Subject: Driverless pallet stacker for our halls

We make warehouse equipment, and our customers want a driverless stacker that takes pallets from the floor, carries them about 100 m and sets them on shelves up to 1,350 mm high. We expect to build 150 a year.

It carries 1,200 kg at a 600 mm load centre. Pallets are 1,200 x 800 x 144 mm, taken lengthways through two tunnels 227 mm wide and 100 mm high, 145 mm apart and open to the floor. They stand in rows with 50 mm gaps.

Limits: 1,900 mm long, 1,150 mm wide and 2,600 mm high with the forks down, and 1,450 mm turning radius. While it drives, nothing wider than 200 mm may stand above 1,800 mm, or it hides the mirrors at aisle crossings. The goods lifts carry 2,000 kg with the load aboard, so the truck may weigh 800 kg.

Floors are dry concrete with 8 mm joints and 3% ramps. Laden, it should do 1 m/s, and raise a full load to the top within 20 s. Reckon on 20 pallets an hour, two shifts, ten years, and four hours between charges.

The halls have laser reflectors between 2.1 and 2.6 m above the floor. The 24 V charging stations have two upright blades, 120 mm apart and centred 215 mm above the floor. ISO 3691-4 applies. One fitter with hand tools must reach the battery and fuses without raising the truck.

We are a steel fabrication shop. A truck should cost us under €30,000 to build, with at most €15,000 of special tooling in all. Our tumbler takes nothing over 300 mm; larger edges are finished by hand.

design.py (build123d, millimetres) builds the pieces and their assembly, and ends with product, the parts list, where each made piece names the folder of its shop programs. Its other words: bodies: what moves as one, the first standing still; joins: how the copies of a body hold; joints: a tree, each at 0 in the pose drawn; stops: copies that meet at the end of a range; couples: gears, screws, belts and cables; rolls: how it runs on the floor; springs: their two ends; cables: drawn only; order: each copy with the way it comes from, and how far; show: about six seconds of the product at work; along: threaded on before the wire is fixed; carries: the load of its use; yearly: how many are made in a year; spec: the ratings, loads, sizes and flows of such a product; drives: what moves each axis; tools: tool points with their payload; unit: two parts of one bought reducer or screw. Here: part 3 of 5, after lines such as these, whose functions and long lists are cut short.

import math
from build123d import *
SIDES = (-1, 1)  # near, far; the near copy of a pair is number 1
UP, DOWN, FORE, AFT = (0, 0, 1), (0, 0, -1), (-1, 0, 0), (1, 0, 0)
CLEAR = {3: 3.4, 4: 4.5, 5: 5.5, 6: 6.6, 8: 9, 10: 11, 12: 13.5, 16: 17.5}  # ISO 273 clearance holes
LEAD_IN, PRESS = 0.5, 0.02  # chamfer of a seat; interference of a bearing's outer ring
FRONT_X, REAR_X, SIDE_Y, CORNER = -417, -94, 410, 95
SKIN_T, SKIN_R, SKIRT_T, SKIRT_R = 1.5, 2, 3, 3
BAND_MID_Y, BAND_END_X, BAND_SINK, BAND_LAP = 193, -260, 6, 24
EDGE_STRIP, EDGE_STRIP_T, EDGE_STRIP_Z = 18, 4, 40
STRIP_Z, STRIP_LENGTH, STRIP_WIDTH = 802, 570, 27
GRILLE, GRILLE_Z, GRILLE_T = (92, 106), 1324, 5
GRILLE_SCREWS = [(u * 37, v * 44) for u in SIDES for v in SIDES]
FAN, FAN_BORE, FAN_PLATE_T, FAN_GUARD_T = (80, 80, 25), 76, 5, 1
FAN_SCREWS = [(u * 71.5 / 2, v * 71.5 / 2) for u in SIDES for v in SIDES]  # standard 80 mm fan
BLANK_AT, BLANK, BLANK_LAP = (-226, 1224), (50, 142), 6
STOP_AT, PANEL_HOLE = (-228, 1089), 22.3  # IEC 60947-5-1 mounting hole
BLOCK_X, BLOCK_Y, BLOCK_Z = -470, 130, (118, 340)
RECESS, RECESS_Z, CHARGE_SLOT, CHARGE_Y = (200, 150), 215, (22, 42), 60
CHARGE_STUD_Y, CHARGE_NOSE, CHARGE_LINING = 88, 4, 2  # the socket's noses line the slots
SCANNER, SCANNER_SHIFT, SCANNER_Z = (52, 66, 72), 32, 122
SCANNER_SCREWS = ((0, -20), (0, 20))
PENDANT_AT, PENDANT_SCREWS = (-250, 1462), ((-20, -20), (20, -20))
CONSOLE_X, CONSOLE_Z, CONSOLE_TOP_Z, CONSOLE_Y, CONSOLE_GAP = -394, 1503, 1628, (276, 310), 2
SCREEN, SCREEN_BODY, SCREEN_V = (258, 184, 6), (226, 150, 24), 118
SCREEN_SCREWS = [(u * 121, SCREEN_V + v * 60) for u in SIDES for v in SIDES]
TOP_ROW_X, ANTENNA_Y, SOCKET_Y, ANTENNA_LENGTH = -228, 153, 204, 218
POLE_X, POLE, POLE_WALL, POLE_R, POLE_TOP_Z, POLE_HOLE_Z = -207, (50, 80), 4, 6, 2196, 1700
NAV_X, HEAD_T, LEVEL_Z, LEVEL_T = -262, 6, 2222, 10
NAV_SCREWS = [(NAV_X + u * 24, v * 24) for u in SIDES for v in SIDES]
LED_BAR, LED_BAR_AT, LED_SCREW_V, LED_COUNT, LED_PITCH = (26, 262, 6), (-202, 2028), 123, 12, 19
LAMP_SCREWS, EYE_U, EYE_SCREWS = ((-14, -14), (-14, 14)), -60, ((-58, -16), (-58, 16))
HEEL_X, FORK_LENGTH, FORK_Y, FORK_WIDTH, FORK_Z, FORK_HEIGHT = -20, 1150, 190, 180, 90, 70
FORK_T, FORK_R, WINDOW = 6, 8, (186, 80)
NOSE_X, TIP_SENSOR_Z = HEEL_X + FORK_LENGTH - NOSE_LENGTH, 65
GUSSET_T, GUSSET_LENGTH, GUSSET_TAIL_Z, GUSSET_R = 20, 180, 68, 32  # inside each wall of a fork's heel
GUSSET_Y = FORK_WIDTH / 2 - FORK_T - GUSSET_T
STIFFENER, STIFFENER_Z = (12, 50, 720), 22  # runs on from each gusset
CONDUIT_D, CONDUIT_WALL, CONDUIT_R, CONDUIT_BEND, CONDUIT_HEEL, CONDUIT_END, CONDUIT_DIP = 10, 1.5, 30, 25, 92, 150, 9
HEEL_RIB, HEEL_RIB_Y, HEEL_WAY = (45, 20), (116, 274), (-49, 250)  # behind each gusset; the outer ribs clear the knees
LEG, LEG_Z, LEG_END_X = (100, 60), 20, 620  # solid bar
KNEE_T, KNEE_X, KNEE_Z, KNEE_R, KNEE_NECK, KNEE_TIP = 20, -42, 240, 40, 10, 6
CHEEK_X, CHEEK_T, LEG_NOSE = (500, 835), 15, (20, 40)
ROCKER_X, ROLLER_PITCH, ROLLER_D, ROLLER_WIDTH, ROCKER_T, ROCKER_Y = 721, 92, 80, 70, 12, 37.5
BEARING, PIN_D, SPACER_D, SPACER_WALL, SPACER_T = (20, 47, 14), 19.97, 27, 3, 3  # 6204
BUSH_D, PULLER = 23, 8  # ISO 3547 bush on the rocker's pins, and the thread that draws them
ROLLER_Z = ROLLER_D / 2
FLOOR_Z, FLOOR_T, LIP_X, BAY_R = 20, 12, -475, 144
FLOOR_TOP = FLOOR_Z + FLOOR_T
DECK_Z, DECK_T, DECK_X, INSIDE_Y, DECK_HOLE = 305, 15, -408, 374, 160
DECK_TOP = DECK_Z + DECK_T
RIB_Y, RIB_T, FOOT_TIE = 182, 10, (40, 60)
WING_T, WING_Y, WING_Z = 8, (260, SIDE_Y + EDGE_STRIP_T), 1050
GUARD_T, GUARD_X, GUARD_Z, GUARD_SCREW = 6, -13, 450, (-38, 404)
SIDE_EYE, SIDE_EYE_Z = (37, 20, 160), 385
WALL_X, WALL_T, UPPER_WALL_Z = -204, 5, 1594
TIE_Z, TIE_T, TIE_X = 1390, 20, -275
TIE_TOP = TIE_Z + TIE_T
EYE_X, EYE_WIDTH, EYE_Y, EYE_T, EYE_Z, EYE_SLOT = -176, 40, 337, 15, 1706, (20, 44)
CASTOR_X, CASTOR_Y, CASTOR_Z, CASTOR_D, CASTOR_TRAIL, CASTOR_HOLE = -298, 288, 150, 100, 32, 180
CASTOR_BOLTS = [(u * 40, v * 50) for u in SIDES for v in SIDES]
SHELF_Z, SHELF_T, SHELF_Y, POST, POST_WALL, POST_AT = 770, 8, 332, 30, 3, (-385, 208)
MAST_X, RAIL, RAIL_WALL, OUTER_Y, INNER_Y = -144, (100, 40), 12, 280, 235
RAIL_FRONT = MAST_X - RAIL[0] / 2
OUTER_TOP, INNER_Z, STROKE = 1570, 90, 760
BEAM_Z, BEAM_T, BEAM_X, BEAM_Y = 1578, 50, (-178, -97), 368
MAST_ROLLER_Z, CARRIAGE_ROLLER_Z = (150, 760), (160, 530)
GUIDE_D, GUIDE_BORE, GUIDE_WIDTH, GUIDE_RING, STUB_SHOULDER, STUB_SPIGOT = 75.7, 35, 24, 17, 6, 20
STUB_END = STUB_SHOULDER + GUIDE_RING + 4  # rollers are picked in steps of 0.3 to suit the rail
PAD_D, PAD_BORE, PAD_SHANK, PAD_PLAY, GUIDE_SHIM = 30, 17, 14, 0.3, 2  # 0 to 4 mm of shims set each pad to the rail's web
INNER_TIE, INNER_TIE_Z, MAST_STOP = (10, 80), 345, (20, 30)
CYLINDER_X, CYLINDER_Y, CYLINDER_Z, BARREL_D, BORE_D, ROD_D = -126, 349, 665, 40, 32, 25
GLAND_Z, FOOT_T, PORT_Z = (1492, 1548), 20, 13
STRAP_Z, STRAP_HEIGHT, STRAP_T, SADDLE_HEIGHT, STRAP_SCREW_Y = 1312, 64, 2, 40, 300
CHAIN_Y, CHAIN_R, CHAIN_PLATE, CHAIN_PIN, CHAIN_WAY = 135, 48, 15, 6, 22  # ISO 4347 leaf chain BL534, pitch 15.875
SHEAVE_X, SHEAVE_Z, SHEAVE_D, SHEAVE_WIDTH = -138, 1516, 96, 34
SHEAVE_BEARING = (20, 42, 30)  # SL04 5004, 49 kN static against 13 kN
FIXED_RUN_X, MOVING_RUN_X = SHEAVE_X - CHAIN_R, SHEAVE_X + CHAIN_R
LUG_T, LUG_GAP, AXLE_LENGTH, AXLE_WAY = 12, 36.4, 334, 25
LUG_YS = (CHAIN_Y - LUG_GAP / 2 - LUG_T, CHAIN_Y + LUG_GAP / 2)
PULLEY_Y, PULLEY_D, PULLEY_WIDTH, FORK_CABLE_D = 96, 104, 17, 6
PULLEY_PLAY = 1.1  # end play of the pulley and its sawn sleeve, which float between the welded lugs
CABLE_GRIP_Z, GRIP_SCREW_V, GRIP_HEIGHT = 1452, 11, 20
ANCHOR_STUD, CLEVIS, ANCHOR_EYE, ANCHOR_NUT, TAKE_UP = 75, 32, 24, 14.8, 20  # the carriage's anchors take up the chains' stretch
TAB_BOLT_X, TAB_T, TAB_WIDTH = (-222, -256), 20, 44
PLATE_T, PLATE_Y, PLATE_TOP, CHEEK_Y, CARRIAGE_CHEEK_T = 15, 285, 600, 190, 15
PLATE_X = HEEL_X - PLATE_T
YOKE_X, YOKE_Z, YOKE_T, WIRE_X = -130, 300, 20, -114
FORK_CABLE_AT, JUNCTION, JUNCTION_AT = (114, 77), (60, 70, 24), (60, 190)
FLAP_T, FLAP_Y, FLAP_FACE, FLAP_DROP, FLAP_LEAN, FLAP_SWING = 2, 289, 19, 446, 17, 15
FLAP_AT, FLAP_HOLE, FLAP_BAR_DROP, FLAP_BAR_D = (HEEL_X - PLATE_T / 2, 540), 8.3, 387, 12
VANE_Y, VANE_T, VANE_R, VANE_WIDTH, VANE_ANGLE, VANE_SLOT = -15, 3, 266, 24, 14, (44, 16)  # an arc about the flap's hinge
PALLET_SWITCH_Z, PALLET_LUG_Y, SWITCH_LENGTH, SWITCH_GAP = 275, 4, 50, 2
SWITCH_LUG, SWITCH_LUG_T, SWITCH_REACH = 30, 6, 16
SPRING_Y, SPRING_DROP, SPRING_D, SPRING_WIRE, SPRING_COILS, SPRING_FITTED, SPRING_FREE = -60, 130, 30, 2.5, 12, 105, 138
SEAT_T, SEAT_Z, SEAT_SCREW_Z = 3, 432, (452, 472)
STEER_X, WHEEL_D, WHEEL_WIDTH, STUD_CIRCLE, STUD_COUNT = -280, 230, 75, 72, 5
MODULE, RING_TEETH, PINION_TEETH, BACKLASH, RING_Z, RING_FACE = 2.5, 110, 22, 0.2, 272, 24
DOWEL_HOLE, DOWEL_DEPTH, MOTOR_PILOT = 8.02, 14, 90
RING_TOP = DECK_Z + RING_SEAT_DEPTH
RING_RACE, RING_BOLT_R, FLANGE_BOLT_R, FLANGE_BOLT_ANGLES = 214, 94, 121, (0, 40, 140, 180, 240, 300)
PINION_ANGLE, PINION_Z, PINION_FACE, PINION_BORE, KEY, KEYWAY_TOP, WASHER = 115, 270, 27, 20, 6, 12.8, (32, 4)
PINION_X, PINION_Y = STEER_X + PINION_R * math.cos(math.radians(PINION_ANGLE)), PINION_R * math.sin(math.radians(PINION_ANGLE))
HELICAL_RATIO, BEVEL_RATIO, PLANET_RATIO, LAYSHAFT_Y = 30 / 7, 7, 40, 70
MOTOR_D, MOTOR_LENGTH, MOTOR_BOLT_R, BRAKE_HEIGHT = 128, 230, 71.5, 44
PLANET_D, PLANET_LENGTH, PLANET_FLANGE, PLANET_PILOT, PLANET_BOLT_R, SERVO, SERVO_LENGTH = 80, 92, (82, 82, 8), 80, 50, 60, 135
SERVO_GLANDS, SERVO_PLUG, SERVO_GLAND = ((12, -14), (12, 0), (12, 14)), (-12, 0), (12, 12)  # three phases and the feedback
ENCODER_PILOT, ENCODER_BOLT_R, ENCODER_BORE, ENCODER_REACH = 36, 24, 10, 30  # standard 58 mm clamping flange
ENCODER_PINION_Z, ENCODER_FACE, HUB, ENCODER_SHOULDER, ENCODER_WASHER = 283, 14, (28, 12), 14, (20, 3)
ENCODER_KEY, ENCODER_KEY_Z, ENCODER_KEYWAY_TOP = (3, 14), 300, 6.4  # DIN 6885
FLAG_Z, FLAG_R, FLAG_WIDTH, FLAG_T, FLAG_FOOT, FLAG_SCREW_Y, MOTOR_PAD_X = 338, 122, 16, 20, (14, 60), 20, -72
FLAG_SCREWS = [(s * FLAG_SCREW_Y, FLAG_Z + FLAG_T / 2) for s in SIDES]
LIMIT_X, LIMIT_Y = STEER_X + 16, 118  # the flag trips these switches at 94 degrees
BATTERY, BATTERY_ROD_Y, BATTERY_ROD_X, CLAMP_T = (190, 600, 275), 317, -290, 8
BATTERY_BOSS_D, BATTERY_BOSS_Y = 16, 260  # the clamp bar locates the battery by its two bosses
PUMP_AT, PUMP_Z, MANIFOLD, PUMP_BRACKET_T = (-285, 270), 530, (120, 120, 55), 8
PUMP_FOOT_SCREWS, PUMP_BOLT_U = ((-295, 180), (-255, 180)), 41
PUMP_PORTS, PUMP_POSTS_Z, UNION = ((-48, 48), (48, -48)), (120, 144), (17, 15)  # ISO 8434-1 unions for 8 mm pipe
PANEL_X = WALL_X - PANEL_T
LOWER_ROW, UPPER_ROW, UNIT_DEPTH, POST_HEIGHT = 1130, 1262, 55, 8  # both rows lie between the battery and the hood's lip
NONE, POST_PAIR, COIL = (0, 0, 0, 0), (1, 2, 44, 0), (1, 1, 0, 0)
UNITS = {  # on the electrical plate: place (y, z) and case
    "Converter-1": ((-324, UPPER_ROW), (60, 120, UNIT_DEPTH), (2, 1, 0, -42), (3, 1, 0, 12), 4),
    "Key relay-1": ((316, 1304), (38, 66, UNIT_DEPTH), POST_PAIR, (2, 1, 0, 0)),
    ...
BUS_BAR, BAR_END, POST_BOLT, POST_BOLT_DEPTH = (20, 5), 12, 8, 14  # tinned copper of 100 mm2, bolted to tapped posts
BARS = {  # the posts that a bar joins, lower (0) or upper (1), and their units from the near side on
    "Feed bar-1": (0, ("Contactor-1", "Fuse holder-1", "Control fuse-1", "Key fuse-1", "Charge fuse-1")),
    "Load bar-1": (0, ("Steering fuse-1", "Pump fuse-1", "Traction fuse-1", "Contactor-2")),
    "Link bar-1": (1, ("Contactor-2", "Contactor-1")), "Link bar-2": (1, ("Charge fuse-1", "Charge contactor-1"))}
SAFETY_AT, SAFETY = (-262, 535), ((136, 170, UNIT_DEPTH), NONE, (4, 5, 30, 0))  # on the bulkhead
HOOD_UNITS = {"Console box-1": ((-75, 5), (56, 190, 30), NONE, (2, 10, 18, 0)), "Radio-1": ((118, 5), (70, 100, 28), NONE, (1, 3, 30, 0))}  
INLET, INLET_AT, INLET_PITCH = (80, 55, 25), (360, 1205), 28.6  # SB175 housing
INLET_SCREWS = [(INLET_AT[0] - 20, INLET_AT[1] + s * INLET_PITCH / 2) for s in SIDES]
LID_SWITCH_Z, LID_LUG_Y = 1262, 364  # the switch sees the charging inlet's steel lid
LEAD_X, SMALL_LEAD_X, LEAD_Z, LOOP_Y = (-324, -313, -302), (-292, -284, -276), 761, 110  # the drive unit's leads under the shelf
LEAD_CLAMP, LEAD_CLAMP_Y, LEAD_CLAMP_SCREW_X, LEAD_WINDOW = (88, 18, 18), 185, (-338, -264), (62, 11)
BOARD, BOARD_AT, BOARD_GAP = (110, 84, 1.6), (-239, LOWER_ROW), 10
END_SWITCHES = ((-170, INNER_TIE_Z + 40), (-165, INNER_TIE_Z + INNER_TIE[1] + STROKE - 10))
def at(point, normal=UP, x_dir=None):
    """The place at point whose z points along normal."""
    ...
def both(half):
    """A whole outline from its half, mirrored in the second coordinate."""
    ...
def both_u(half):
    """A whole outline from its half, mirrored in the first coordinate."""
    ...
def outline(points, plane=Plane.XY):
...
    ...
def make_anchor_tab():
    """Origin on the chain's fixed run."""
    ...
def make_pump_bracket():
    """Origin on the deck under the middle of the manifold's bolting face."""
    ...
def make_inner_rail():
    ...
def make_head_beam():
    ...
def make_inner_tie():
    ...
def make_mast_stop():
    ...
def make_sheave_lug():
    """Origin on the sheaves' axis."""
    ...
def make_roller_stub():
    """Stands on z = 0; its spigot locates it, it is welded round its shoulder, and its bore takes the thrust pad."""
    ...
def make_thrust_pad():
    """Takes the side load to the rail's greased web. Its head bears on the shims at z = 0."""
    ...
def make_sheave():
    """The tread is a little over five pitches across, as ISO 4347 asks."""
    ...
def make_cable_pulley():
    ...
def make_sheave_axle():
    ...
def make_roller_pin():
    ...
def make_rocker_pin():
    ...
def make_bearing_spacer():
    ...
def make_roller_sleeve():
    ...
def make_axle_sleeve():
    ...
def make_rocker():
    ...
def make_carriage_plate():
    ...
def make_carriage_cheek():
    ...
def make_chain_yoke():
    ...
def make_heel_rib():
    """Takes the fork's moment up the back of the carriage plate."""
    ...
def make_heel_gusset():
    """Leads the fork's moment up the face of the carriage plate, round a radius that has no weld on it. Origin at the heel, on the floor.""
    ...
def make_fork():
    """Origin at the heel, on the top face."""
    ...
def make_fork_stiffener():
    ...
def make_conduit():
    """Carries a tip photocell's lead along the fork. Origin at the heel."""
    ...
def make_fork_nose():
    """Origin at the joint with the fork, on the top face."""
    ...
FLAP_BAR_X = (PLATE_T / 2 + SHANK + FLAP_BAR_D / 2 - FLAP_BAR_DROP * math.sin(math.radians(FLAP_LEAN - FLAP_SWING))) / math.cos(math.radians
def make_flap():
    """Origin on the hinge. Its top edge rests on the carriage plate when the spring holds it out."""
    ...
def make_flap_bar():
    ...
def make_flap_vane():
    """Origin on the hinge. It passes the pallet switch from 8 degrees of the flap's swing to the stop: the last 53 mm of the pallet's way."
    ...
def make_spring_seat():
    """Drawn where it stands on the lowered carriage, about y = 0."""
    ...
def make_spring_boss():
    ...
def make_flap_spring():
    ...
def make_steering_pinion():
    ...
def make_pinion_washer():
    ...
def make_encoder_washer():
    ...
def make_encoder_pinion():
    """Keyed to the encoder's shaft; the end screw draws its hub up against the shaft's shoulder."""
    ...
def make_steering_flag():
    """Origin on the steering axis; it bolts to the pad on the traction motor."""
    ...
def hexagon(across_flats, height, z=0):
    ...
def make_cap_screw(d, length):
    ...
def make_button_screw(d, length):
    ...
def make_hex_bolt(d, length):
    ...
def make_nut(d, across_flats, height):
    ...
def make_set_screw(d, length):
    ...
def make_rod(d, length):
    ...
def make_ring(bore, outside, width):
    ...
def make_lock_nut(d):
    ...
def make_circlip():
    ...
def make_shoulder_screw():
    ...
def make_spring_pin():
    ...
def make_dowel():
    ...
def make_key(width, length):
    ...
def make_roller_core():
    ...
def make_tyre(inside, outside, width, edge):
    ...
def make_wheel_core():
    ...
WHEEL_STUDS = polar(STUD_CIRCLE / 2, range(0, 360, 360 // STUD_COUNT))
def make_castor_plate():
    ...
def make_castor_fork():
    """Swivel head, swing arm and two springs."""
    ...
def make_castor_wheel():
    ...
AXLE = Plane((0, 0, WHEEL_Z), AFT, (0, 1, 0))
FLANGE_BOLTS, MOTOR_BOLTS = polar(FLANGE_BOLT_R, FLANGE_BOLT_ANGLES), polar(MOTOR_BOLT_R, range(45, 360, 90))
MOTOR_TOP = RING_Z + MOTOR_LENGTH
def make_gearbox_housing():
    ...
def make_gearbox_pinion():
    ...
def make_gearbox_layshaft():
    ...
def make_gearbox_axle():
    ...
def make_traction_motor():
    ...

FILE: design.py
def make_traction_rotor():
    with BuildPart() as rotor:
        turn([(0, 250), (7, 250), (7, 270), (10, 270), (10, RING_Z + 20.1), (14, RING_Z + 20.1), (14, RING_Z + 36), (37.5, RING_Z + 36), (37.5, MOTOR_TOP - 36),
              (14, MOTOR_TOP - 36), (14, MOTOR_TOP - 20.1), (10, MOTOR_TOP - 20.1), (10, MOTOR_TOP + 24), (5, MOTOR_TOP + 24), (5, MOTOR_TOP + BRAKE_HEIGHT + 16), (0, MOTOR_TOP + BRAKE_HEIGHT + 16)])
        block((0, 9), (-2.5, 2.5), (250, 270))
    return rotor.part


def make_brake():
    with BuildPart() as brake:
        turn([(43, 0), (50, 0), (50, BRAKE_HEIGHT), (14, BRAKE_HEIGHT), (14, 10), (43, 10)])
        block((-5, 5), (48, 58), (18, 30))
        pegs([(0, 54)], 6, 70, Plane.XY.offset(30))  # hand release
    return brake.part


def make_traction_encoder():
    with BuildPart() as encoder:
        turn([(5.1, 0), (25, 0), (25, 24), (22, 27), (0, 27), (0, 18), (5.1, 18)])
    return encoder.part


def make_slewing_inner_ring():
    r = RING_RACE / 2
    with BuildPart() as ring:
        turn([(DECK_HOLE / 2, RING_Z + 3), (r, RING_Z + 3), (r, RING_Z + 8), (r + 4, RING_Z + 12), (r, RING_Z + 16), (r, RING_TOP), (DECK_HOLE / 2, RING_TOP)])
        holes(shifted(RING_BOLTS, -STEER_X, 0), 12, -25, Plane.XY.offset(RING_TOP))
        holes(shifted(RING_DOWELS, -STEER_X, 0), 7.99, -DOWEL_DEPTH, Plane.XY.offset(RING_TOP))
    return ring.part


def make_slewing_gear_ring():
    r = RING_RACE / 2 + 0.05
    with BuildPart() as ring:
        extrude(Plane.XY.offset(RING_Z) * gear(RING_TEETH), RING_FACE)
        revolve(outline([(0, RING_Z), (r, RING_Z), (r, RING_Z + 8), (r + 4, RING_Z + 12), (r, RING_Z + 16), (r, DECK_Z), (0, DECK_Z)], Plane.XZ), Axis.Z, mode=Mode.SUBTRACT)
        holes(FLANGE_BOLTS, 10, 20, Plane.XY.offset(RING_Z))
    return ring.part


# Steering gearmotor and encoder, bought. Origin on the deck's top.

def make_steering_gearbox():
    """Screwed down by its square flange; it lifts out with its pinion on."""
    r, pilot = PLANET_D / 2, PLANET_PILOT / 2 - 0.02
    with BuildPart() as case:
        turn([(13.05, -3), (pilot - LEAD_IN, -3), (pilot, LEAD_IN - 3), (pilot, 0), (r, 0), (r, PLANET_LENGTH - 4), (r - 4, PLANET_LENGTH), (8, PLANET_LENGTH),
              (8, 70), (31, 70), (31, 28), (13.05, 28)])
        pad(PLANET_FLANGE, 4)
        holes([(0, 0)], 26.1, PLANET_FLANGE[2])
        holes(PLANET_BOLTS, CLEAR[6], PLANET_FLANGE[2])
    return case.part


def make_steering_shaft():
    end = PINION_Z + 1 - DECK_TOP
    with BuildPart() as shaft:
        turn([(3, end), (9.99, end), (9.99, end + PINION_FACE - 1), (13, end + PINION_FACE - 1), (13, 28.1), (30, 28.1), (30, 69), (7, 69), (7, 48), (0, 48), (0, end + 16), (3, end + 16)])
        slot(20, KEY, 6, Plane((6.5, 0, end + PINION_FACE / 2), (0, 1, 0), AFT))
    return shaft.part


def make_steering_motor():
    with BuildPart() as motor:
        pad((SERVO, SERVO, SERVO_LENGTH), 7, Plane.XY.offset(PLANET_LENGTH))
        holes([(0, 0)], 12.1, SERVO_LENGTH - 20, Plane.XY.offset(PLANET_LENGTH))
        holes([(0, 0)], 32, 80, Plane.XY.offset(PLANET_LENGTH + 14))
        pegs([*SERVO_GLANDS, SERVO_PLUG], *SERVO_GLAND, Plane.XY.offset(PLANET_LENGTH + SERVO_LENGTH))
    return motor.part

def make_steering_rotor():
    z = PLANET_LENGTH
    with BuildPart() as rotor:
        turn([(0, 49), (6, 49), (6, z + 14.1), (15.5, z + 14.1), (15.5, z + 93.9), (6, z + 93.9), (6, z + 112), (0, z + 112)])
    return rotor.part


def make_steering_encoder():
    bore = ENCODER_SHOULDER / 2 + 0.05
    with BuildPart() as case:
        turn([(bore, -10), (ENCODER_PILOT / 2 - 0.02, -10), (ENCODER_PILOT / 2 - 0.02, 0), (29, 0), (29, 48), (26, 52), (6, 52), (6, 64), (0, 64), (0, 30), (20, 30), (20, 24), (bore, 24)])
        holes(ENCODER_BOLTS, 4, 10)
    return case.part


def make_encoder_shaft():
    end, seat, r = -ENCODER_REACH, ENCODER_PINION_Z + ENCODER_FACE + HUB[1] - DECK_TOP, ENCODER_SHOULDER / 2
    with BuildPart() as shaft:
        turn([(2, end), (4.49, end), (4.99, end + LEAD_IN), (4.99, seat), (r, seat), (r, 24.1), (19, 24.1), (19, 29), (0, 29), (0, end + 12), (2, end + 12)])
        slot(ENCODER_KEY[1], ENCODER_KEY[0], 3, Plane((3.2, 0, ENCODER_KEY_Z - DECK_TOP), (0, 1, 0), AFT))
    return shaft.part


def make_limit_switch():
    with BuildPart() as switch:
        block((-9, 9), (-8, 20), (0, 16))
        holes([(0, 0), (0, 12)], CLEAR[4], 16)
        holes([(0, 0), (0, 12)], 8, 6, Plane.XY.offset(10))
    return switch.part


# Hydraulics and chains, bought

def make_cylinder_barrel():
    top = GLAND_Z[0] - CYLINDER_Z
    with BuildPart() as barrel:
        turn([(6, 0), (BARREL_D / 2, 0), (BARREL_D / 2, top), (BORE_D / 2, top), (BORE_D / 2, 25), (0, 25), (0, 20), (6, 20)])
        pegs([(0, PORT_Z)], 20, 18, front_plane(-16))  # G1/4 port with burst valve
        add(front_plane(-34, 0, PORT_Z).location * hexagon(*UNION))
        holes([(0, PORT_Z)], 6, -25 - UNION[1], front_plane(-34 - UNION[1]))
        holes([(-12, 0)], 5, 14, Plane.XY.offset(PORT_Z))
    return barrel.part


def make_cylinder_gland():
    z0, z1 = (z - CYLINDER_Z for z in GLAND_Z)
    r, rod = BARREL_D / 2 + 0.5, ROD_D / 2 + 0.03
    with BuildPart() as gland:
        turn([(rod, 50 + STROKE), (BORE_D / 2, 50 + STROKE), (BORE_D / 2, z0), (r, z0), (r, z1 - 3), (r - 3, z1), (rod, z1)])
    return gland.part


def make_cylinder_rod():
    top = BEAM_Z - CYLINDER_Z
    with BuildPart() as rod:
        turn([(0, 25), (BORE_D / 2 - 0.03, 25), (BORE_D / 2 - 0.03, 50), (ROD_D / 2, 50), (ROD_D / 2, top), (6, top), (6, top - 26), (0, top - 26)])
    return rod.part


def make_pump_manifold():
    with BuildPart() as manifold:
        pad(MANIFOLD, 4)
        pegs([(0, MANIFOLD[2] / 2)], 36, 42, front_plane(-MANIFOLD[0] / 2))  # lowering valve's coil
        pegs([(-38, MANIFOLD[2] / 2)], 18, 14, front_plane(-MANIFOLD[0] / 2))  # relief valve
        pegs(PUMP_PORTS, 18, 22, Plane.XY.offset(MANIFOLD[2]))  # G1/4 unions
        holes([(s * PUMP_BOLT_U, MANIFOLD[2] / 2) for s in SIDES], 10, -20, Plane.XZ.offset(MANIFOLD[1] / 2))
    return manifold.part


def make_pump_motor():
    with BuildPart() as motor:
        turn([(0, 0), (57, 0), (57, 152), (48, 164), (0, 164)])
        pegs([(0, z) for z in PUMP_POSTS_Z], 10, 20, front_plane(-48))
    return motor.part


def make_pump_tank():
    with BuildPart() as tank:
        pad((116, 116, -190), 16)  # 1.8 l up to the filler; the cylinders take 1.2
        pad((110, 110, -187), 13, mode=Mode.SUBTRACT)
        pegs([(0, -20)], 26, 14, front_plane(-55))  # filler and breather
    return tank.part


def make_chain_anchor():
    """Its slots take the three plates of the chain's inner link."""
    with BuildPart() as anchor:
        pegs([(0, 0)], 16, -ANCHOR_STUD)
        block((-10, 10), (-CHAIN_WAY / 2, CHAIN_WAY / 2), (0, CLEVIS))
        for y in (-5, 0, 5):
            block((-10, 10), (y - 1.3, y + 1.3), (ANCHOR_EYE - 10, CLEVIS), Mode.SUBTRACT)
        cross_holes([(0, ANCHOR_EYE)], CHAIN_PIN)
    return anchor.part


def make_anchor_pin():
    """With a split pin at each end. Origin on its anchor."""
    y = CHAIN_WAY / 2
    with BuildPart() as pin:
        pegs([(0, ANCHOR_EYE)], CHAIN_PIN - 0.04, 2 * y + 8, Plane.XZ.offset(-y - 4))
        pegs(both([(0, y + 1)]), 1.6, 12, Plane.XY.offset(ANCHOR_EYE - 6))
    return pin.part


# Electrical units, bought

POLES = ((-174, UNITS["Fuse holder-1"][0][0]), (-174, 160), (-174, -220))  # the battery's plus, minus and data plug, from the bulkhead
ISOLATOR_AT = (-160, 0)


def make_battery():
    with BuildPart() as battery:
        pad(BATTERY, 6, Plane.XY.shift_origin((-BATTERY[0] / 2, 0, 0)))
        pegs(POLES, 20, 12, Plane.XY.offset(BATTERY[2]))
        pegs(both([(BATTERY_ROD_X - WALL_X, BATTERY_BOSS_Y)]), BATTERY_BOSS_D, CLAMP_T, Plane.XY.offset(BATTERY[2]))
        pegs([ISOLATOR_AT], 44, 2, Plane.XY.offset(BATTERY[2]))
        slot(40, 10, 12, Plane((*ISOLATOR_AT, BATTERY[2])), mode=Mode.ADD)
        for s in SIDES:
            slot(110, 26, -18, side_plane(s, BATTERY[1] / 2, -BATTERY[0] / 2, BATTERY[2] - 45), angle=0)
    return battery.part


def row(size, count):
    """Places across a case, from its near side to its far side."""
    return [((count - 1) / 2 - k) * (size[0] - 8) / count for k in range(count)]


def grid(size, columns, rows, pitch, middle):
    """Places on a case's face, row by row from the bottom."""
    return [(u, middle + (k - (rows - 1) / 2) * pitch) for k in range(rows) for u in row(size, columns)]


def make_case(size, posts, sockets, fins=0):
    """A case with two ears; terminal posts and keyed sockets stand on its face."""
    face = Plane.XY.offset(size[2])
    with BuildPart() as case:
        pad(size, 5)
        pad((min(size[0] - 12, 40), size[1] + 36, 4), 5)
        holes(ears(size), CLEAR[5], 4)
        if posts != NONE:
            pegs(grid(size, *posts), 14, POST_HEIGHT, face)
        if posts == POST_PAIR:
            holes(grid(size, *posts), POST_BOLT, -POST_BOLT_DEPTH, face.offset(POST_HEIGHT))
        if sockets != NONE:
            pegs(grid(size, *sockets), 12, POST_HEIGHT, face)
            with Locations(*on(face, shifted(grid(size, *sockets), 0, 6), POST_HEIGHT / 2)):
                Box(2, 2, POST_HEIGHT)
        for u in row(size, fins):
            block((u - 2, u + 2), (size[1] / 4, size[1] / 2), (size[2] - 4, size[2]), Mode.SUBTRACT)
    return case.part


def make_junction_box():
    with BuildPart() as box:
        add(make_case(JUNCTION, NONE, COIL))
        pegs([(u, JUNCTION[2] - 10) for u in row(JUNCTION, 3)], 12, -10, Plane.XZ.offset(4 - JUNCTION[1] / 2))
    return box.part


def make_charge_inlet():
    """Its mouth faces -X."""
    mouth = -INLET[0] / 2
    with BuildPart() as inlet:
        pad(INLET, 2)
        for s in SIDES:
            block((mouth, mouth + 36), (s * 2, s * (INLET[1] / 2 - 3)), (3, INLET[2] - 3), Mode.SUBTRACT)
        holes([(INLET_AT[0] - y, z - INLET_AT[1]) for y, z in INLET_SCREWS], CLEAR[5], INLET[2])
    return inlet.part


def lead_block():
    """Hangs under the shelf; drawn where it stands, about y = 0."""
    length, width, height = LEAD_CLAMP
    with BuildPart() as lead:
        pad((length, width, -height), 3, Plane((sum(LEAD_CLAMP_SCREW_X) / 2, 0, SHELF_Z)))
        holes([(x, 0) for x in LEAD_CLAMP_SCREW_X], CLEAR[5], -height, Plane.XY.offset(SHELF_Z))
    return lead.part


def make_lead_clamp():
    with BuildPart() as clamp:
        add(lead_block())
        cross_holes([(x, LEAD_Z) for x in LEAD_X], 8)
        cross_holes([(x, LEAD_Z) for x in SMALL_LEAD_X], 4)
    return clamp.part


def make_lead_guide():
    """Carries the leads' weight, and lets them slide and twist."""
    with BuildPart() as guide:
        add(lead_block())
        slot(*LEAD_WINDOW, LEAD_CLAMP[1], side_plane(1, -LEAD_CLAMP[1] / 2, sum(LEAD_CLAMP_SCREW_X) / 2, LEAD_Z), angle=0)
    return guide.part


def make_height_encoder():
    with BuildPart() as encoder:
        block((-20, 20), (-50, 50), (0, 4))
        pegs([(0, 34)], 62, 40, Plane.YZ.offset(-20))
        pegs([(0, 0)], 10, 76)
        block((-20, 20), (-20, 20), (0, 20))
        holes(both([(0, 42)]), CLEAR[5], 4)
    return encoder.part


def make_wire_eye():
    with BuildPart() as eye:
        turn([(0, -12), (2.5, -12), (2.5, 0), (5, 0), (5, 5), (2, 14), (0, 14)])
    return eye.part


def make_side_photocell():
    with BuildPart() as cell:
        pad(SIDE_EYE, 2)
        holes([(0, GUARD_SCREW[1] - SIDE_EYE_Z)], 8, 2 * SIDE_EYE[1], Plane.XZ.offset(-SIDE_EYE[1]))
    return cell.part


def make_low_scanner():
    """Origin on its back; the head hangs down."""
    u, w, v = SCANNER[0] / 2, SCANNER[1], SCANNER[2] / 2
    with BuildPart() as scanner:
        pad(SCANNER, 8, Plane((0, -v, w / 2), AFT, (0, 1, 0)))
        with Locations(Plane((0, -v, w - u), AFT, (0, -1, 0))):
            Cone(u, u - 3, 46, align=(Align.CENTER, Align.CENTER, Align.MIN))
        holes(SCANNER_SCREWS, 5, 10)
    return scanner.part


def make_charge_socket():
    """Two funnels reach through the charge plate and lead the charger's blades to the contacts."""
    width, height = CHARGE_SLOT
    with BuildPart() as socket:
        pad((2 * CHARGE_STUD_Y + 20, 56, 10), 4)
        pad((2 * CHARGE_Y + 30, 56, 20), 4)
        holes(both_u([(CHARGE_STUD_Y, 0)]), CLEAR[6], 10)
        for s in SIDES:
            mouth = Plane((s * CHARGE_Y, 0, -CHARGE_NOSE))
            slot(height, width, CHARGE_NOSE, mouth, mode=Mode.ADD)
            with BuildSketch(mouth):
                SlotOverall(height - CHARGE_LINING, width - CHARGE_LINING, rotation=90)
            extrude(amount=CHARGE_NOSE + 5, taper=30, mode=Mode.SUBTRACT)
            block((s * CHARGE_Y - 8, s * CHARGE_Y + 8), (-22, 22), (5, 9), Mode.SUBTRACT)
    return socket.part


def make_charge_contact():
    with BuildPart() as contact:
        block((-8, 8), (-22, 22), (5, 9))
    return contact.part


def make_nav_scanner():
    with BuildPart() as scanner:
        pad((88, 88, 70), 17)
        extrude(outline([(-45, 50), (-45, 71), (32, 71), (-34, 62)], Plane.XZ), 45, both=True, mode=Mode.SUBTRACT)
        turn([(0, 40), (29, 40), (28, 74), (25, 120), (37, 121), (38, 125), (31, 129), (0, 130)])
        pegs([(-18, 28)], 6, 24, Plane.YZ.offset(42))
        holes(shifted(NAV_SCREWS, -NAV_X, 0), 5, 10)
    return scanner.part


def make_spot_lamp():
    axis = Plane((-50, 0, 48), (0, 1, 0), AFT)
    with BuildPart() as lamp:
        block((-26, -3), (-20, 20), (0, 20))
        revolve(outline([(0, 3), (33, 3), (33, 0), (39, 0), (39, 26), (35, 26), (35, 30), (38, 30), (38, 38), (34, 38), (34, 42), (36, 42), (35, 52), (28, 64), (0, 68)],
                        Plane(axis.origin, (0, 1, 0), (0, 0, -1))), Axis(axis.origin, AFT))
        holes(LAMP_SCREWS, 4, 9)
    return lamp.part


def make_obstacle_scanner():
    with BuildPart() as scanner:
        pad((44, 56, -20), 5)
        pad((56, 56, -40), 5, Plane((-6, 0, -12)))
        with Locations((-12, 0, -50)):
            Cone(19, 22, 26, align=(Align.CENTER, Align.CENTER, Align.MAX))
        pegs([(-12, 0)], 76, -6, Plane.XY.offset(-75))
        holes(shifted(EYE_SCREWS, -EYE_U, 0), 4, -9)
    return scanner.part


def make_led_bar():
    with BuildPart() as bar:
        slot(LED_BAR[1], LED_BAR[0], LED_BAR[2], Plane.XY, mode=Mode.ADD)
        holes(both([(0, LED_SCREW_V)]), CLEAR[4], LED_BAR[2])
    return bar.part


def make_led_lens():
    with BuildPart() as lens:
        pad((14, LED_COUNT * LED_PITCH - 4, 0.6), 2)
        for k in range(LED_COUNT):
            pad((14, 14, 4), 3, Plane.XY.shift_origin((0, (k - (LED_COUNT - 1) / 2) * LED_PITCH, 0)))
    return lens.part


def make_screen():
    with BuildPart() as screen:
        pad(SCREEN, 7)
        pad((*SCREEN_BODY[:2], -SCREEN_BODY[2]), 4)
        pad((222, 140, -0.6), 1, Plane.XY.offset(SCREEN[2]), Mode.SUBTRACT)
        holes(shifted(SCREEN_SCREWS, 0, -SCREEN_V), 4, 5)
    return screen.part


def make_panel_part(profile, depth=36):
    """A 22 mm panel fitting: its head's profile above the panel, its threaded barrel below."""
    with BuildPart() as fitting:
        turn([(0, -depth), (11, -depth), (11, 0), *profile])
    return fitting.part


def make_button():
    return make_panel_part([(15, 0), (15, 5), (13.5, 7), (0, 7)])


def make_button_cap():
    with BuildPart() as cap:
        turn([(0, 7), (13, 7), (13, 10.5), (11, 12), (0, 12.5)])
    return cap.part


def make_selector_knob():
    with BuildPart() as knob:
        pegs([(0, 0)], 27, 4, Plane.XY.offset(7))
        slot(27, 8, 12, Plane.XY.offset(10), mode=Mode.ADD)
    return knob.part


def make_stop_button():
    return make_panel_part([(14, 0), (14, 14), (12, 14), (12, 18), (21, 18), (21, 27), (17, 32), (0, 34)])


def make_socket():
    with BuildPart() as socket:
        add(make_panel_part([(16, 0), (16, 10), (19, 10), (19, 19), (16, 22), (0, 22)], 20))
        block((-6, 6), (-30, 0), (12, 19))
    return socket.part


def make_beacon():
    return make_panel_part([(23, 0), (23, 4), (21, 5), (21, 96), (19, 99), (0, 99)], 20)


def make_key_switch():
    return make_panel_part([(14, 0), (14, 7), (9, 8), (9, 20), (0, 20)], 22)


def make_antenna():
    with BuildPart() as antenna:
        turn([(0, -14), (6, -14), (6, 0), (8, 0), (8, 8), (5, 12), (5, 50), (3.5, ANTENNA_LENGTH - 2), (0, ANTENNA_LENGTH)])
    return antenna.part


def make_speaker():
    with BuildPart() as speaker:
        pad((88, 102, 7), 5)
        turn([(0, 0), (40, 0), (40, 7), (24, 20), (24, 28), (0, 28)])
        with Locations((0, 0, 0)):
            Cone(38, 16, 14, align=(Align.CENTER, Align.CENTER, Align.MIN), mode=Mode.SUBTRACT)
        holes(GRILLE_SCREWS, 4, 7)
    return speaker.part


def make_fan():
    with BuildPart() as fan:
        pad(FAN, 4)
        holes([(0, 0)], FAN_BORE, FAN[2])
        pegs([(0, 0)], 34, FAN[2] - 6, Plane.XY.offset(3))
        with Locations(*[Rot(0, 0, a) * Pos(27, 0, FAN[2] / 2) * Rot(50, 0, 0) for a in range(0, 360, 72)]):
            Box(24, 20, 2)
        holes(FAN_SCREWS, CLEAR[4], FAN[2])
    return fan.part


def make_fan_guard():
    with BuildPart() as guard:
        with BuildSketch():
            RectangleRounded(*FAN[:2], 4)
            for r in range(FAN_BORE // 2, 12, -7):
                Circle(r, mode=Mode.SUBTRACT)
                Circle(r - 5)
            with PolarLocations(0, 2, 45, 180):
                Rectangle(FAN[0], 3)
        extrude(amount=FAN_GUARD_T)
        holes(FAN_SCREWS, CLEAR[4], FAN_GUARD_T)
    return guard.part


def make_hand_control():
    """Hangs on the far side; z points away from the truck."""
    with BuildPart() as control:
        extrude(outline([(-42, 96), (52, 96), (30, -40), (-30, -40)]), 62)
        chamfer(control.edges().group_by(Axis.Z)[-1], 5)
        holes(PENDANT_SCREWS, 5, 10)
    return control.part


def make_joystick():
    with BuildPart() as stick:
        turn([(0, 0), (13, 0), (13, 7), (6, 12), (6, 20), (0, 20)])
    return stick.part


def make_joystick_knob():
    with BuildPart() as knob:
        turn([(0, 20), (10, 20), (10, 34), (8, 36), (0, 36)])
    return knob.part


def make_blind_grommet():
    with BuildPart() as plug:
        turn([(0, -5), (7, -5), (7, 0), (10, 0), (9, 2), (0, 2.5)])
    return plug.part


def make_grommet(hole, wall):
    """Its lips lie on both sides of a wall from z = 0 to wall."""
    r = hole / 2
    with BuildPart() as grommet:
        turn([(r - 2.5, -2), (r, -2), (r + 1, 0), (r, 0), (r, wall), (r + 2.5, wall), (r + 2.5, wall + 2), (r - 2.5, wall + 2)])
    return grommet.part


def make_cable_grip():
    """Origin on the wall behind the cable, which runs along X."""
    with BuildPart() as grip:
        block((-9, 9), (-GRIP_SCREW_V - 6, 8), (0, GRIP_HEIGHT))
        holes([(0, FIXED_RUN_X - WALL_X - WALL_T)], FORK_CABLE_D, 18, Plane.YZ.offset(-9))
        holes([(0, -GRIP_SCREW_V)], CLEAR[5], GRIP_HEIGHT)
    return grip.part


def make_cable_tensioner():
    """A cord grip that slides on a spring inside its tube."""
    r = FORK_CABLE_D / 2
    with BuildPart() as tensioner:
        turn([(r, -10), (8, -10), (8, 0), (9.5, 0), (9.5, 96), (7, 100), (r, 100)])
        add(hexagon(20, 5))
        holes([(0, 0)], FORK_CABLE_D, 5)
    return tensioner.part


# Assembly

def put(part, places):
    return [place * part for place in places]


def lengthwise(y, t, x=0, z=0):
    """Places of an upright plate along the truck, from y to y + t on each side."""
    return [at((x, -y, z), (0, -1, 0), AFT), at((x, y + t, z), (0, -1, 0), AFT)]


def crosswise(x, t):
    """Places of an upright plate across the truck, from x to x + t, on each side."""
    return [front_plane(x + t).location, Plane.YZ.offset(x).location]


def level(z):
    return Plane.XY.offset(z)


def pair(x, y, z):
    """Both sides, the near copy turned half round."""
    return [Location((x, -y, z), (0, 0, 180)), Location((x, y, z))]


def outward(x, y, z):
    """Both sides, each with its z pointing away from the truck's middle."""
    return [side_plane(s, y, x, z).location for s in SIDES]


def meshing(y):
    """Place of a pinion on the slewing ring, turned so that its teeth fall into the ring's gaps."""
    angle = math.degrees(math.atan2(y, PINION_X - STEER_X))
    return Location((PINION_X, y, 0), (0, 0, angle + 180 + angle * RING_TEETH / PINION_TEETH + 180 / PINION_TEETH))


ROLLERS = [(ROCKER_X + k * ROLLER_PITCH / 2, s * FORK_Y, ROLLER_Z) for s in SIDES for k in SIDES]
GUIDES = [(MAST_X, s * y, z) for y, heights in ((INNER_Y, MAST_ROLLER_Z), (CHEEK_Y, CARRIAGE_ROLLER_Z)) for s in SIDES for z in heights]
PIN_LOCKS = [*[(x, y + k * (ROCKER_Y + ROCKER_T / 2)) for x, y, _ in ROLLERS for k in SIDES], *[(ROCKER_X, s * FORK_Y + k * (LEG[0] + CHEEK_T) / 2) for s in SIDES for k in SIDES]]
ANCHOR_Z = (TIE_TOP + TAB_T, YOKE_Z + YOKE_T + ANCHOR_NUT + TAKE_UP)
CASES = {**{name: (front_plane(PANEL_X, *place), *case) for name, (place, *case) in UNITS.items()},
         **{name: (Plane(on(HOOD_FACE, [place], -SKIN_T, True)[0] * Rot(0, 0, 90)), *case) for name, (place, *case) in HOOD_UNITS.items()},
         "Safety controller-1": (front_plane(WALL_X, *SAFETY_AT), *SAFETY)}
BAR_PLANES = {name: Plane(CASES[units[0]][0].from_local_coords((0, (post - 0.5) * POST_PAIR[2], UNIT_DEPTH + POST_HEIGHT)), (0, 1, 0), FORE) for name, (post, units) in BARS.items()}
PALLET_SWITCH = side_plane(-1, -VANE_Y - VANE_T / 2 - SWITCH_GAP, PLATE_X - SWITCH_REACH, PALLET_SWITCH_Z)
LID_SWITCH = side_plane(1, SIDE_Y - SKIN_T - 1, WALL_X - SWITCH_REACH, LID_SWITCH_Z)
CONDUITS = [Location((HEEL_X, s * FORK_CABLE_AT[0], FORK_CABLE_AT[1]), (90 - s * (90 + CONDUIT_DIP), 0, 0)) for s in SIDES]

if __name__ == "__main__":
    drive, top = Pos(STEER_X, 0, 0), level(CONSOLE_TOP_Z)
    axle, steering, encoder = drive * AXLE.location, meshing(-PINION_Y), meshing(PINION_Y)
    rollers = [at(p, (0, 1, 0), AFT) for p in ROLLERS]
    guides = [at(p, (0, p[1], 0), AFT) for p in GUIDES]
    sheaves = [at((SHEAVE_X, s * CHAIN_Y, SHEAVE_Z), (0, 1, 0), AFT) for s in SIDES]
    bearings = [r * Pos(0, 0, z) for r in rollers for z in (SPACER_T - ROCKER_Y, ROCKER_Y - SPACER_T - BEARING[2])]
    sheave_bearings = [s * Pos(0, 0, -SHEAVE_BEARING[2] / 2) for s in sheaves]
    rockers = [Pos(0, s * FORK_Y, 0) * p for s in SIDES for p in lengthwise(ROCKER_Y, ROCKER_T, ROCKER_X, ROLLER_Z)]
    castors = [Pos(CASTOR_X, s * CASTOR_Y, CASTOR_Z) for s in SIDES]
    cylinders = [Pos(CYLINDER_X, s * CYLINDER_Y, CYLINDER_Z) for s in SIDES]
    straps = pair(CYLINDER_X, CYLINDER_Y, STRAP_Z + STRAP_HEIGHT / 2)
    on_chains = lambda *levels: [Location((SHEAVE_X + run * CHAIN_R, s * CHAIN_Y, z)) for run, z in levels for s in SIDES]
    pump, panel = Pos(*PUMP_AT, PUMP_Z), Plane((PANEL_X, 0, 0), (0, -1, 0), FORE)
    unit = lambda name: CASES[name][0].location * make_case(*CASES[name][1:])
    board = front_plane(PANEL_X, *BOARD_AT)
    strips = [corner_plane(s, STRIP_Z, 2 * SKIN_T) for s in SIDES]
    grilles = [corner_plane(s, GRILLE_Z, BAND_SINK) for s in SIDES]
    vent = Plane(on(grilles[1], lift=-SKIN_T, turned=True)[0])
    stops = [side_plane(s, SIDE_Y, *STOP_AT) for s in SIDES]
    led_bars = [side_plane(s, POLE[1] / 2, *LED_BAR_AT) for s in SIDES]
    charge = Plane((BLOCK_X + 2 * SKIRT_T, 0, RECESS_Z), (0, 1, 0), AFT)
    pendant, bar = side_plane(1, SIDE_Y, *PENDANT_AT), FLAP.from_local_coords((FLAP_BAR_X, 0, -FLAP_BAR_DROP))
    switches = [*[at((RAIL_FRONT - 3, y, z), AFT) for y, z in END_SWITCHES], PALLET_SWITCH.location, LID_SWITCH.location]
    switch_lugs = [at((face.origin.X, y, face.origin.Z), (0, 1, 0), AFT) for face, y in ((PALLET_SWITCH, PALLET_LUG_Y), (LID_SWITCH, LID_LUG_Y))]
    tips = [at((HEEL_X + FORK_LENGTH, s * FORK_Y, TIP_SENSOR_Z), AFT, UP) for s in SIDES]
    cap, selector = make_button_cap(), make_selector_knob()
    grip, lid = at((WALL_X + WALL_T, PULLEY_Y, CABLE_GRIP_Z), AFT, DOWN), side_plane(1, SIDE_Y, *BLANK_AT)

    assembly = Compound(children=[
        Pos(0, 0, FLOOR_Z) * make_floor_plate(),  # Floor plate-1
        *put(make_outer_rail(), pair(MAST_X, -OUTER_Y, FLOOR_TOP)[::-1]),  # Outer rail
        *put(make_leg(), [Pos(RAIL_FRONT, s * FORK_Y, LEG_Z + LEG[1] / 2) for s in SIDES]),  # Leg
        *put(make_leg_cheek(), [Pos(0, s * FORK_Y, 0) * p for s in SIDES for p in lengthwise(LEG[0] / 2, CHEEK_T, ROCKER_X, ROLLER_Z)]),  # Leg cheek
        *put(make_leg_nose(), [Pos(CHEEK_X[1] - LEG_NOSE[0] / 2 - 5, s * FORK_Y, LEG_Z + 32) for s in SIDES]),  # Leg nose
        *put(make_knee(), lengthwise(FORK_Y + LEG[0] / 2, KNEE_T)),  # Knee
        Pos(WIRE_X, 0, LEG_Z + FOOT_TIE[1] / 2) * make_foot_tie(),  # Foot tie-1
        *put(make_rib(), lengthwise(RIB_Y, RIB_T)),  # Rib
        Pos(0, 0, DECK_Z) * make_drive_plate(),  # Drive plate-1
        *put(make_side_deck(), [at((0, 0, DECK_TOP), DOWN, AFT), Pos(0, 0, DECK_Z)]),  # Side deck
        Location() * make_gear_guard(),  # Gear guard-1
        Location() * make_front_guard(),  # Front guard-1
        *put(make_stop_post(), on(level(DECK_TOP), STOP_POSTS)),  # Stop post
        *put(make_pedestal(), castors),  # Pedestal
        *put(make_wing(), crosswise(REAR_X, WING_T)),  # Wing
        *put(make_edge_strip(), lengthwise(SIDE_Y, EDGE_STRIP_T)),  # Edge strip
        *put(make_foot_guard(), lengthwise(SIDE_Y - GUARD_T, GUARD_T)),  # Foot guard
        Plane.YZ.offset(WALL_X).location * make_bulkhead(),  # Bulkhead-1
        *put(make_upper_bulkhead(), crosswise(WALL_X, WALL_T)),  # Upper bulkhead
        Pos(0, 0, TIE_Z) * make_top_tie(),  # Top tie-1
        *put(make_lifting_eye(), lengthwise(EYE_Y, EYE_T, EYE_X, TIE_TOP)),  # Lifting eye
        *put(make_cylinder_foot(), pair(CYLINDER_X, CYLINDER_Y, CYLINDER_Z - FOOT_T)),  # Cylinder foot
        *put(make_saddle(), straps),  # Saddle
        Pos(0, 0, SHELF_Z) * make_shelf(),  # Shelf-1
        *put(make_shelf_post(), [Pos(POST_AT[0], s * POST_AT[1], DECK_TOP) for s in SIDES]),  # Shelf post

        *put(make_rocker(), rockers),  # Rocker
        *put(make_ring(BEARING[0], BUSH_D + 2 * PRESS, ROCKER_T), rockers),  # Rocker bush
        *put(make_rocker_pin(), [Pos(0, s * FORK_Y, 0) * p for s in SIDES for p in outward(ROCKER_X, ROCKER_Y, ROLLER_Z)]),  # Rocker pin
        *put(make_roller_pin(), [r * Pos(0, 0, -ROCKER_Y - ROCKER_T) for r in rollers]),  # Roller pin
        *put(make_spring_pin(), on(level(ROLLER_Z), PIN_LOCKS)),  # Spring pin
        *put(make_roller_core(), rollers),  # Roller core
        *put(make_tyre(62, ROLLER_D, ROLLER_WIDTH, 3), rollers),  # Roller tyre
        *put(make_roller_sleeve(), [r * Pos(0, 0, SPACER_T + BEARING[2] - ROCKER_Y) for r in rollers]),  # Roller sleeve
        *put(make_ring(BEARING[0], 28.6, BEARING[2]), bearings),  # Bearing inner ring
        *put(make_ring(29, BEARING[1], BEARING[2]), bearings),  # Bearing outer ring
        *put(make_bearing_spacer(), [r * Pos(0, 0, z) for r in rollers for z in (-ROCKER_Y, ROCKER_Y - SPACER_T)]),  # Bearing spacer
        *put(make_castor_plate(), castors),  # Castor plate
        *put(make_castor_fork(), castors),  # Castor fork
        *put(make_castor_wheel(), [at((CASTOR_X + CASTOR_TRAIL, s * CASTOR_Y, CASTOR_D / 2), (0, 1, 0)) for s in SIDES]),  # Castor wheel
        *put(make_hex_bolt(8, 16), [p for c in castors for p in on(Plane(c), CASTOR_BOLTS, -6, True)]),  # Castor bolt

        drive * make_gearbox_housing(),  # Gearbox housing-1
        drive * make_gearbox_pinion(),  # Gearbox pinion-1
        drive * Pos(0, LAYSHAFT_Y, 0) * make_gearbox_layshaft(),  # Gearbox layshaft-1
        axle * make_gearbox_axle(),  # Gearbox axle-1

        *put(make_ring(35, 62, 18), [axle * Pos(0, 0, y) for y in (8, 82)]),  # Axle bearing
        axle * make_ring(34.4, 62, 7),  # Axle seal-1
        *put(make_ring(20, 42, 12), [drive * Pos(0, LAYSHAFT_Y, z) for z in (192, 222)]),  # Layshaft bearing
        axle * make_wheel_core(),  # Wheel core-1
        axle * make_tyre(190, WHEEL_D, WHEEL_WIDTH, 6),  # Wheel tyre-1
        *put(make_lock_nut(10), on(Plane(axle), WHEEL_STUDS, -24, True)),  # Wheel nut
        drive * make_traction_motor(),  # Traction motor-1
        drive * make_traction_rotor(),  # Traction rotor-1
        drive * Pos(0, 0, MOTOR_TOP) * make_brake(),  # Brake-1
        drive * Pos(0, 0, MOTOR_TOP + 0.3) * make_ring(20, 84, 9.4),  # Brake disc-1
        drive * Pos(0, 0, MOTOR_TOP + BRAKE_HEIGHT) * make_traction_encoder(),  # Traction encoder-1
        *put(make_cap_screw(6, 20), on(Plane(drive), MOTOR_BOLTS, RING_Z + 10)),  # Motor screw
        drive * make_slewing_inner_ring(),  # Slewing inner ring-1
        drive * make_slewing_gear_ring(),  # Slewing gear ring-1
        *put(make_dowel(), on(level(RING_TOP - DOWEL_DEPTH), RING_DOWELS)),  # Ring dowel
        *put(make_cap_screw(10, 25), on(Plane(drive), FLANGE_BOLTS, RING_Z - 10, True)),  # Flange bolt
        *put(make_cap_screw(12, 35), on(level(DECK_TOP), RING_BOLTS)),  # Ring bolt
        drive * make_steering_flag(),  # Steering flag-1
        *put(make_cap_screw(8, 25), on(front_plane(STEER_X + MOTOR_PAD_X - FLAG_FOOT[0]), FLAG_SCREWS)),  # Flag screw
        Pos(PINION_X, -PINION_Y, DECK_TOP) * make_steering_gearbox(),  # Steering gearbox-1
        Pos(PINION_X, -PINION_Y, DECK_TOP) * make_steering_motor(),  # Steering motor-1
        Pos(PINION_X, -PINION_Y, DECK_TOP) * make_steering_rotor(),  # Steering rotor-1
        steering * Pos(0, 0, DECK_TOP) * make_steering_shaft(),  # Steering shaft-1
        steering * Pos(6.5, 0, PINION_Z + 1 + PINION_FACE / 2) * make_key(KEY, 20),  # Key-1
        steering * Pos(0, 0, PINION_Z) * make_steering_pinion(),  # Steering pinion-1
        steering * Pos(0, 0, PINION_Z - WASHER[1]) * make_pinion_washer(),  # Pinion washer-1
        steering * at((0, 0, PINION_Z - WASHER[1]), DOWN) * make_cap_screw(6, 16),  # Pinion screw-1
        *put(make_cap_screw(6, 20), on(level(DECK_TOP + PLANET_FLANGE[2]), shifted(PLANET_BOLTS, PINION_X, -PINION_Y))),  # Gearbox screw
        Pos(PINION_X, PINION_Y, DECK_TOP) * make_steering_encoder(),  # Steering encoder-1
        encoder * Pos(0, 0, DECK_TOP) * make_encoder_shaft(),  # Encoder shaft-1
        encoder * Pos(0, 0, ENCODER_PINION_Z) * make_encoder_pinion(),  # Encoder pinion-1
        encoder * Pos(3.2, 0, ENCODER_KEY_Z) * make_key(*ENCODER_KEY),  # Encoder key-1
        encoder * Pos(0, 0, ENCODER_PINION_Z - ENCODER_WASHER[1]) * make_encoder_washer(),  # Encoder washer-1
        encoder * at((0, 0, ENCODER_PINION_Z - ENCODER_WASHER[1]), DOWN) * make_cap_screw(4, 20),  # Encoder pinion screw-1
        *put(make_cap_screw(4, 22), on(level(DECK_Z), shifted(ENCODER_BOLTS, PINION_X, PINION_Y), 0, True)),  # Encoder screw
        *put(make_limit_switch(), pair(LIMIT_X, LIMIT_Y, DECK_TOP)),  # Limit switch
        *put(make_cap_screw(4, 20), on(level(DECK_TOP + 10), LIMIT_SCREWS)),  # Limit switch screw

        *put(make_inner_rail(), pair(MAST_X, -INNER_Y, INNER_Z)[::-1]),  # Inner rail
        Pos(0, 0, BEAM_Z) * make_head_beam(),  # Head beam-1
        Pos(RAIL_FRONT + INNER_TIE[0] / 2, 0, INNER_TIE_Z + INNER_TIE[1] / 2) * make_inner_tie(),  # Inner tie-1
        *put(make_mast_stop(), pair(MAST_X, INNER_Y - RAIL[1] - MAST_STOP[0] / 2, PLATE_TOP + STROKE + MAST_STOP[1] / 2)),  # Mast stop
        *put(make_sheave_lug(), [p for y in LUG_YS for p in lengthwise(y, LUG_T, SHEAVE_X, SHEAVE_Z)]),  # Sheave lug
        *put(make_roller_stub(), guides),  # Roller stub
        *put(make_ring(PAD_BORE, 24, GUIDE_SHIM), [g * Pos(0, 0, STUB_END) for g in guides]),  # Guide shim
        *put(make_thrust_pad(), [g * at((0, 0, STUB_END + GUIDE_SHIM), DOWN) for g in guides]),  # Thrust pad
        *put(make_ring(GUIDE_BORE, 50, GUIDE_RING), [g * Pos(0, 0, STUB_SHOULDER) for g in guides]),  # Guide inner ring
        *put(make_tyre(50.1, GUIDE_D, GUIDE_WIDTH, 3), [g * Pos(0, 0, STUB_SHOULDER + GUIDE_WIDTH / 2) for g in guides]),  # Guide roller
        *put(make_circlip(), [g * Pos(0, 0, STUB_SHOULDER + GUIDE_RING) for g in guides]),  # Circlip
        *put(make_sheave(), sheaves),  # Sheave
        *put(make_ring(SHEAVE_BEARING[0], 29, SHEAVE_BEARING[2]), sheave_bearings),  # Sheave inner ring
        *put(make_ring(29.2, *SHEAVE_BEARING[1:]), sheave_bearings),  # Sheave outer ring
        *put(make_bearing_spacer(), [s * Pos(0, 0, z) for s in sheave_bearings for z in (-SPACER_T, SHEAVE_BEARING[2])]),  # Bearing spacer
        at((SHEAVE_X, -AXLE_LENGTH / 2, SHEAVE_Z), (0, 1, 0)) * make_sheave_axle(),  # Sheave axle-1
        *put(make_set_screw(6, 20), [at((SHEAVE_X + PIN_D / 2 + 20, s * (y + LUG_T / 2), SHEAVE_Z), AFT) for y in LUG_YS for s in SIDES]),  # Axle screw
        at((SHEAVE_X, PULLEY_Y, SHEAVE_Z), (0, 1, 0)) * make_cable_pulley(),  # Cable pulley-1
        at((SHEAVE_X, PULLEY_PLAY / 3 - LUG_YS[0], SHEAVE_Z), (0, 1, 0)) * make_axle_sleeve(),  # Axle sleeve-1
        *put(make_cylinder_barrel(), cylinders),  # Cylinder barrel
        *put(make_cylinder_gland(), cylinders),  # Cylinder gland
        *put(make_cylinder_rod(), cylinders),  # Cylinder rod
        *put(make_hex_bolt(12, 35), [c * at((0, 0, -FOOT_T), DOWN) for c in cylinders]),  # Foot bolt
        *put(make_hex_bolt(12, 70), on(level(BEAM_Z + BEAM_T), both([(CYLINDER_X, -CYLINDER_Y)]))),  # Rod bolt
        *put(make_strap(), straps),  # Strap
        *put(make_button_screw(6, 12), [at((CYLINDER_X + k * (BARREL_D / 2 + STRAP_T), s * STRAP_SCREW_Y, STRAP_Z + STRAP_HEIGHT / 2), (k, 0, 0)) for s in SIDES for k in SIDES]),  # Strap screw
        *put(make_anchor_tab(), [Pos(FIXED_RUN_X, s * CHAIN_Y, TIE_TOP) for s in SIDES]),  # Anchor tab
        *put(make_cap_screw(12, 40), on(level(TIE_TOP + TAB_T), [(x, s * CHAIN_Y) for s in SIDES for x in TAB_BOLT_X])),  # Tab bolt
        *put(make_chain_anchor(), on_chains(*zip(SIDES, ANCHOR_Z))),  # Chain anchor
        *put(make_anchor_pin(), on_chains(*zip(SIDES, ANCHOR_Z))),  # Anchor pin
        *put(make_nut(16, 24, ANCHOR_NUT), [p * Rot(0, 0, 90) for p in on_chains((-1, TIE_TOP - ANCHOR_NUT), (1, YOKE_Z - ANCHOR_NUT), (-1, TIE_TOP - 2 * ANCHOR_NUT), (1, YOKE_Z + YOKE_T))]),  # Anchor nut
        Pos(PUMP_AT[0], PUMP_AT[1] - MANIFOLD[1] / 2, DECK_TOP) * make_pump_bracket(),  # Pump bracket-1
        pump * make_pump_manifold(),  # Pump manifold-1
        pump * Pos(0, 0, MANIFOLD[2]) * make_pump_motor(),  # Pump motor-1
        pump * make_pump_tank(),  # Pump tank-1
        *put(make_hex_bolt(10, 25), [pump * at((s * PUMP_BOLT_U, -MANIFOLD[1] / 2 - PUMP_BRACKET_T, MANIFOLD[2] / 2), (0, -1, 0)) for s in SIDES]),  # Pump bolt
        *put(make_cap_screw(8, 20), on(level(DECK_TOP + PUMP_BRACKET_T), PUMP_FOOT_SCREWS)),  # Pump foot screw

        Plane.YZ.offset(PLATE_X).location * make_carriage_plate(),  # Carriage plate-1
        *put(make_carriage_cheek(), lengthwise(CHEEK_Y - CARRIAGE_CHEEK_T, CARRIAGE_CHEEK_T)),  # Carriage cheek
        Pos(0, 0, YOKE_Z) * make_chain_yoke(),  # Chain yoke-1
        *put(make_heel_rib(), [Pos(0, y, 0) for y in sorted(s * y for s in SIDES for y in HEEL_RIB_Y)]),  # Heel rib
        *put(make_grommet(14, HEEL_RIB[1]), outward(HEEL_WAY[0], HEEL_RIB_Y[0] - HEEL_RIB[1] / 2, HEEL_WAY[1])),  # Rib grommet
        *put(make_fork(), [Pos(HEEL_X, s * FORK_Y, FORK_Z) for s in SIDES]),  # Fork
        *put(make_heel_gusset(), [Pos(0, s * FORK_Y, 0) * p for s in SIDES for p in lengthwise(GUSSET_Y, GUSSET_T, HEEL_X)]),  # Heel gusset
        *put(make_fork_stiffener(), [Pos(HEEL_X + GUSSET_LENGTH, s * FORK_Y + k * (FORK_WIDTH / 2 - FORK_T - STIFFENER[0] / 2), STIFFENER_Z) for s in SIDES for k in SIDES]),  # Fork stiffener
        *put(make_conduit(), CONDUITS),  # Conduit
        *put(make_fork_nose(), [Pos(NOSE_X, s * FORK_Y, FORK_Z) for s in SIDES]),  # Fork nose
        FLAP.location * make_flap(),  # Flap-1
        FLAP.location * at((0, VANE_Y + VANE_T / 2, 0), (0, -1, 0), AFT) * make_flap_vane(),  # Flap vane-1
        at((bar.X, FLAP_T - FLAP_Y, bar.Z), (0, 1, 0)) * make_flap_bar(),  # Flap bar-1
        *put(make_button_screw(6, 12), outward(bar.X, FLAP_Y, bar.Z)),  # Flap bar screw
        *put(make_shoulder_screw(), outward(FLAP_AT[0], PLATE_Y, FLAP_AT[1])),  # Flap pivot
        SPRING.location * make_flap_spring(),  # Flap spring-1
        *put(make_spring_boss(), [SPRING.location, *on(SPRING, lift=SPRING_FITTED, turned=True)]),  # Spring boss
        Pos(0, SPRING_Y, 0) * make_spring_seat(),  # Spring seat-1
        *put(make_cap_screw(6, 12), on(front_plane(PLATE_X - SEAT_T, SPRING_Y), [(0, z) for z in SEAT_SCREW_Z])),  # Seat screw
        front_plane(PLATE_X, *JUNCTION_AT).location * make_junction_box(),  # Junction box-1
        *put(make_cap_screw(5, 12), on(front_plane(PLATE_X - 4, *JUNCTION_AT), ears(JUNCTION))),  # Junction screw
        *put(make_switch_lug(), switch_lugs),  # Switch lug
        *put(make_rod(12, SWITCH_LENGTH), switches),  # Inductive switch
        *put(make_rod(12, 46), tips),  # Tip photocell
        *put(make_nut(12, 18, 6), [*[front_plane(WALL_X, *p).location for p in END_SWITCHES], switch_lugs[0] * Pos(0, 0, SWITCH_LUG_T),
                                    *[t * Pos(0, 0, -FORK_T - 6) for t in tips], switch_lugs[1] * Pos(0, 0, SWITCH_LUG_T)]),  # Sensor nut
        Pos(WIRE_X, 0, LEG_Z + FOOT_TIE[1]) * make_height_encoder(),  # Height encoder-1
        *put(make_cap_screw(5, 12), on(level(LEG_Z + FOOT_TIE[1] + 4), both([(WIRE_X, 42)]))),  # Height encoder screw
        at((WIRE_X, 0, YOKE_Z), DOWN) * make_wire_eye(),  # Wire eye-1
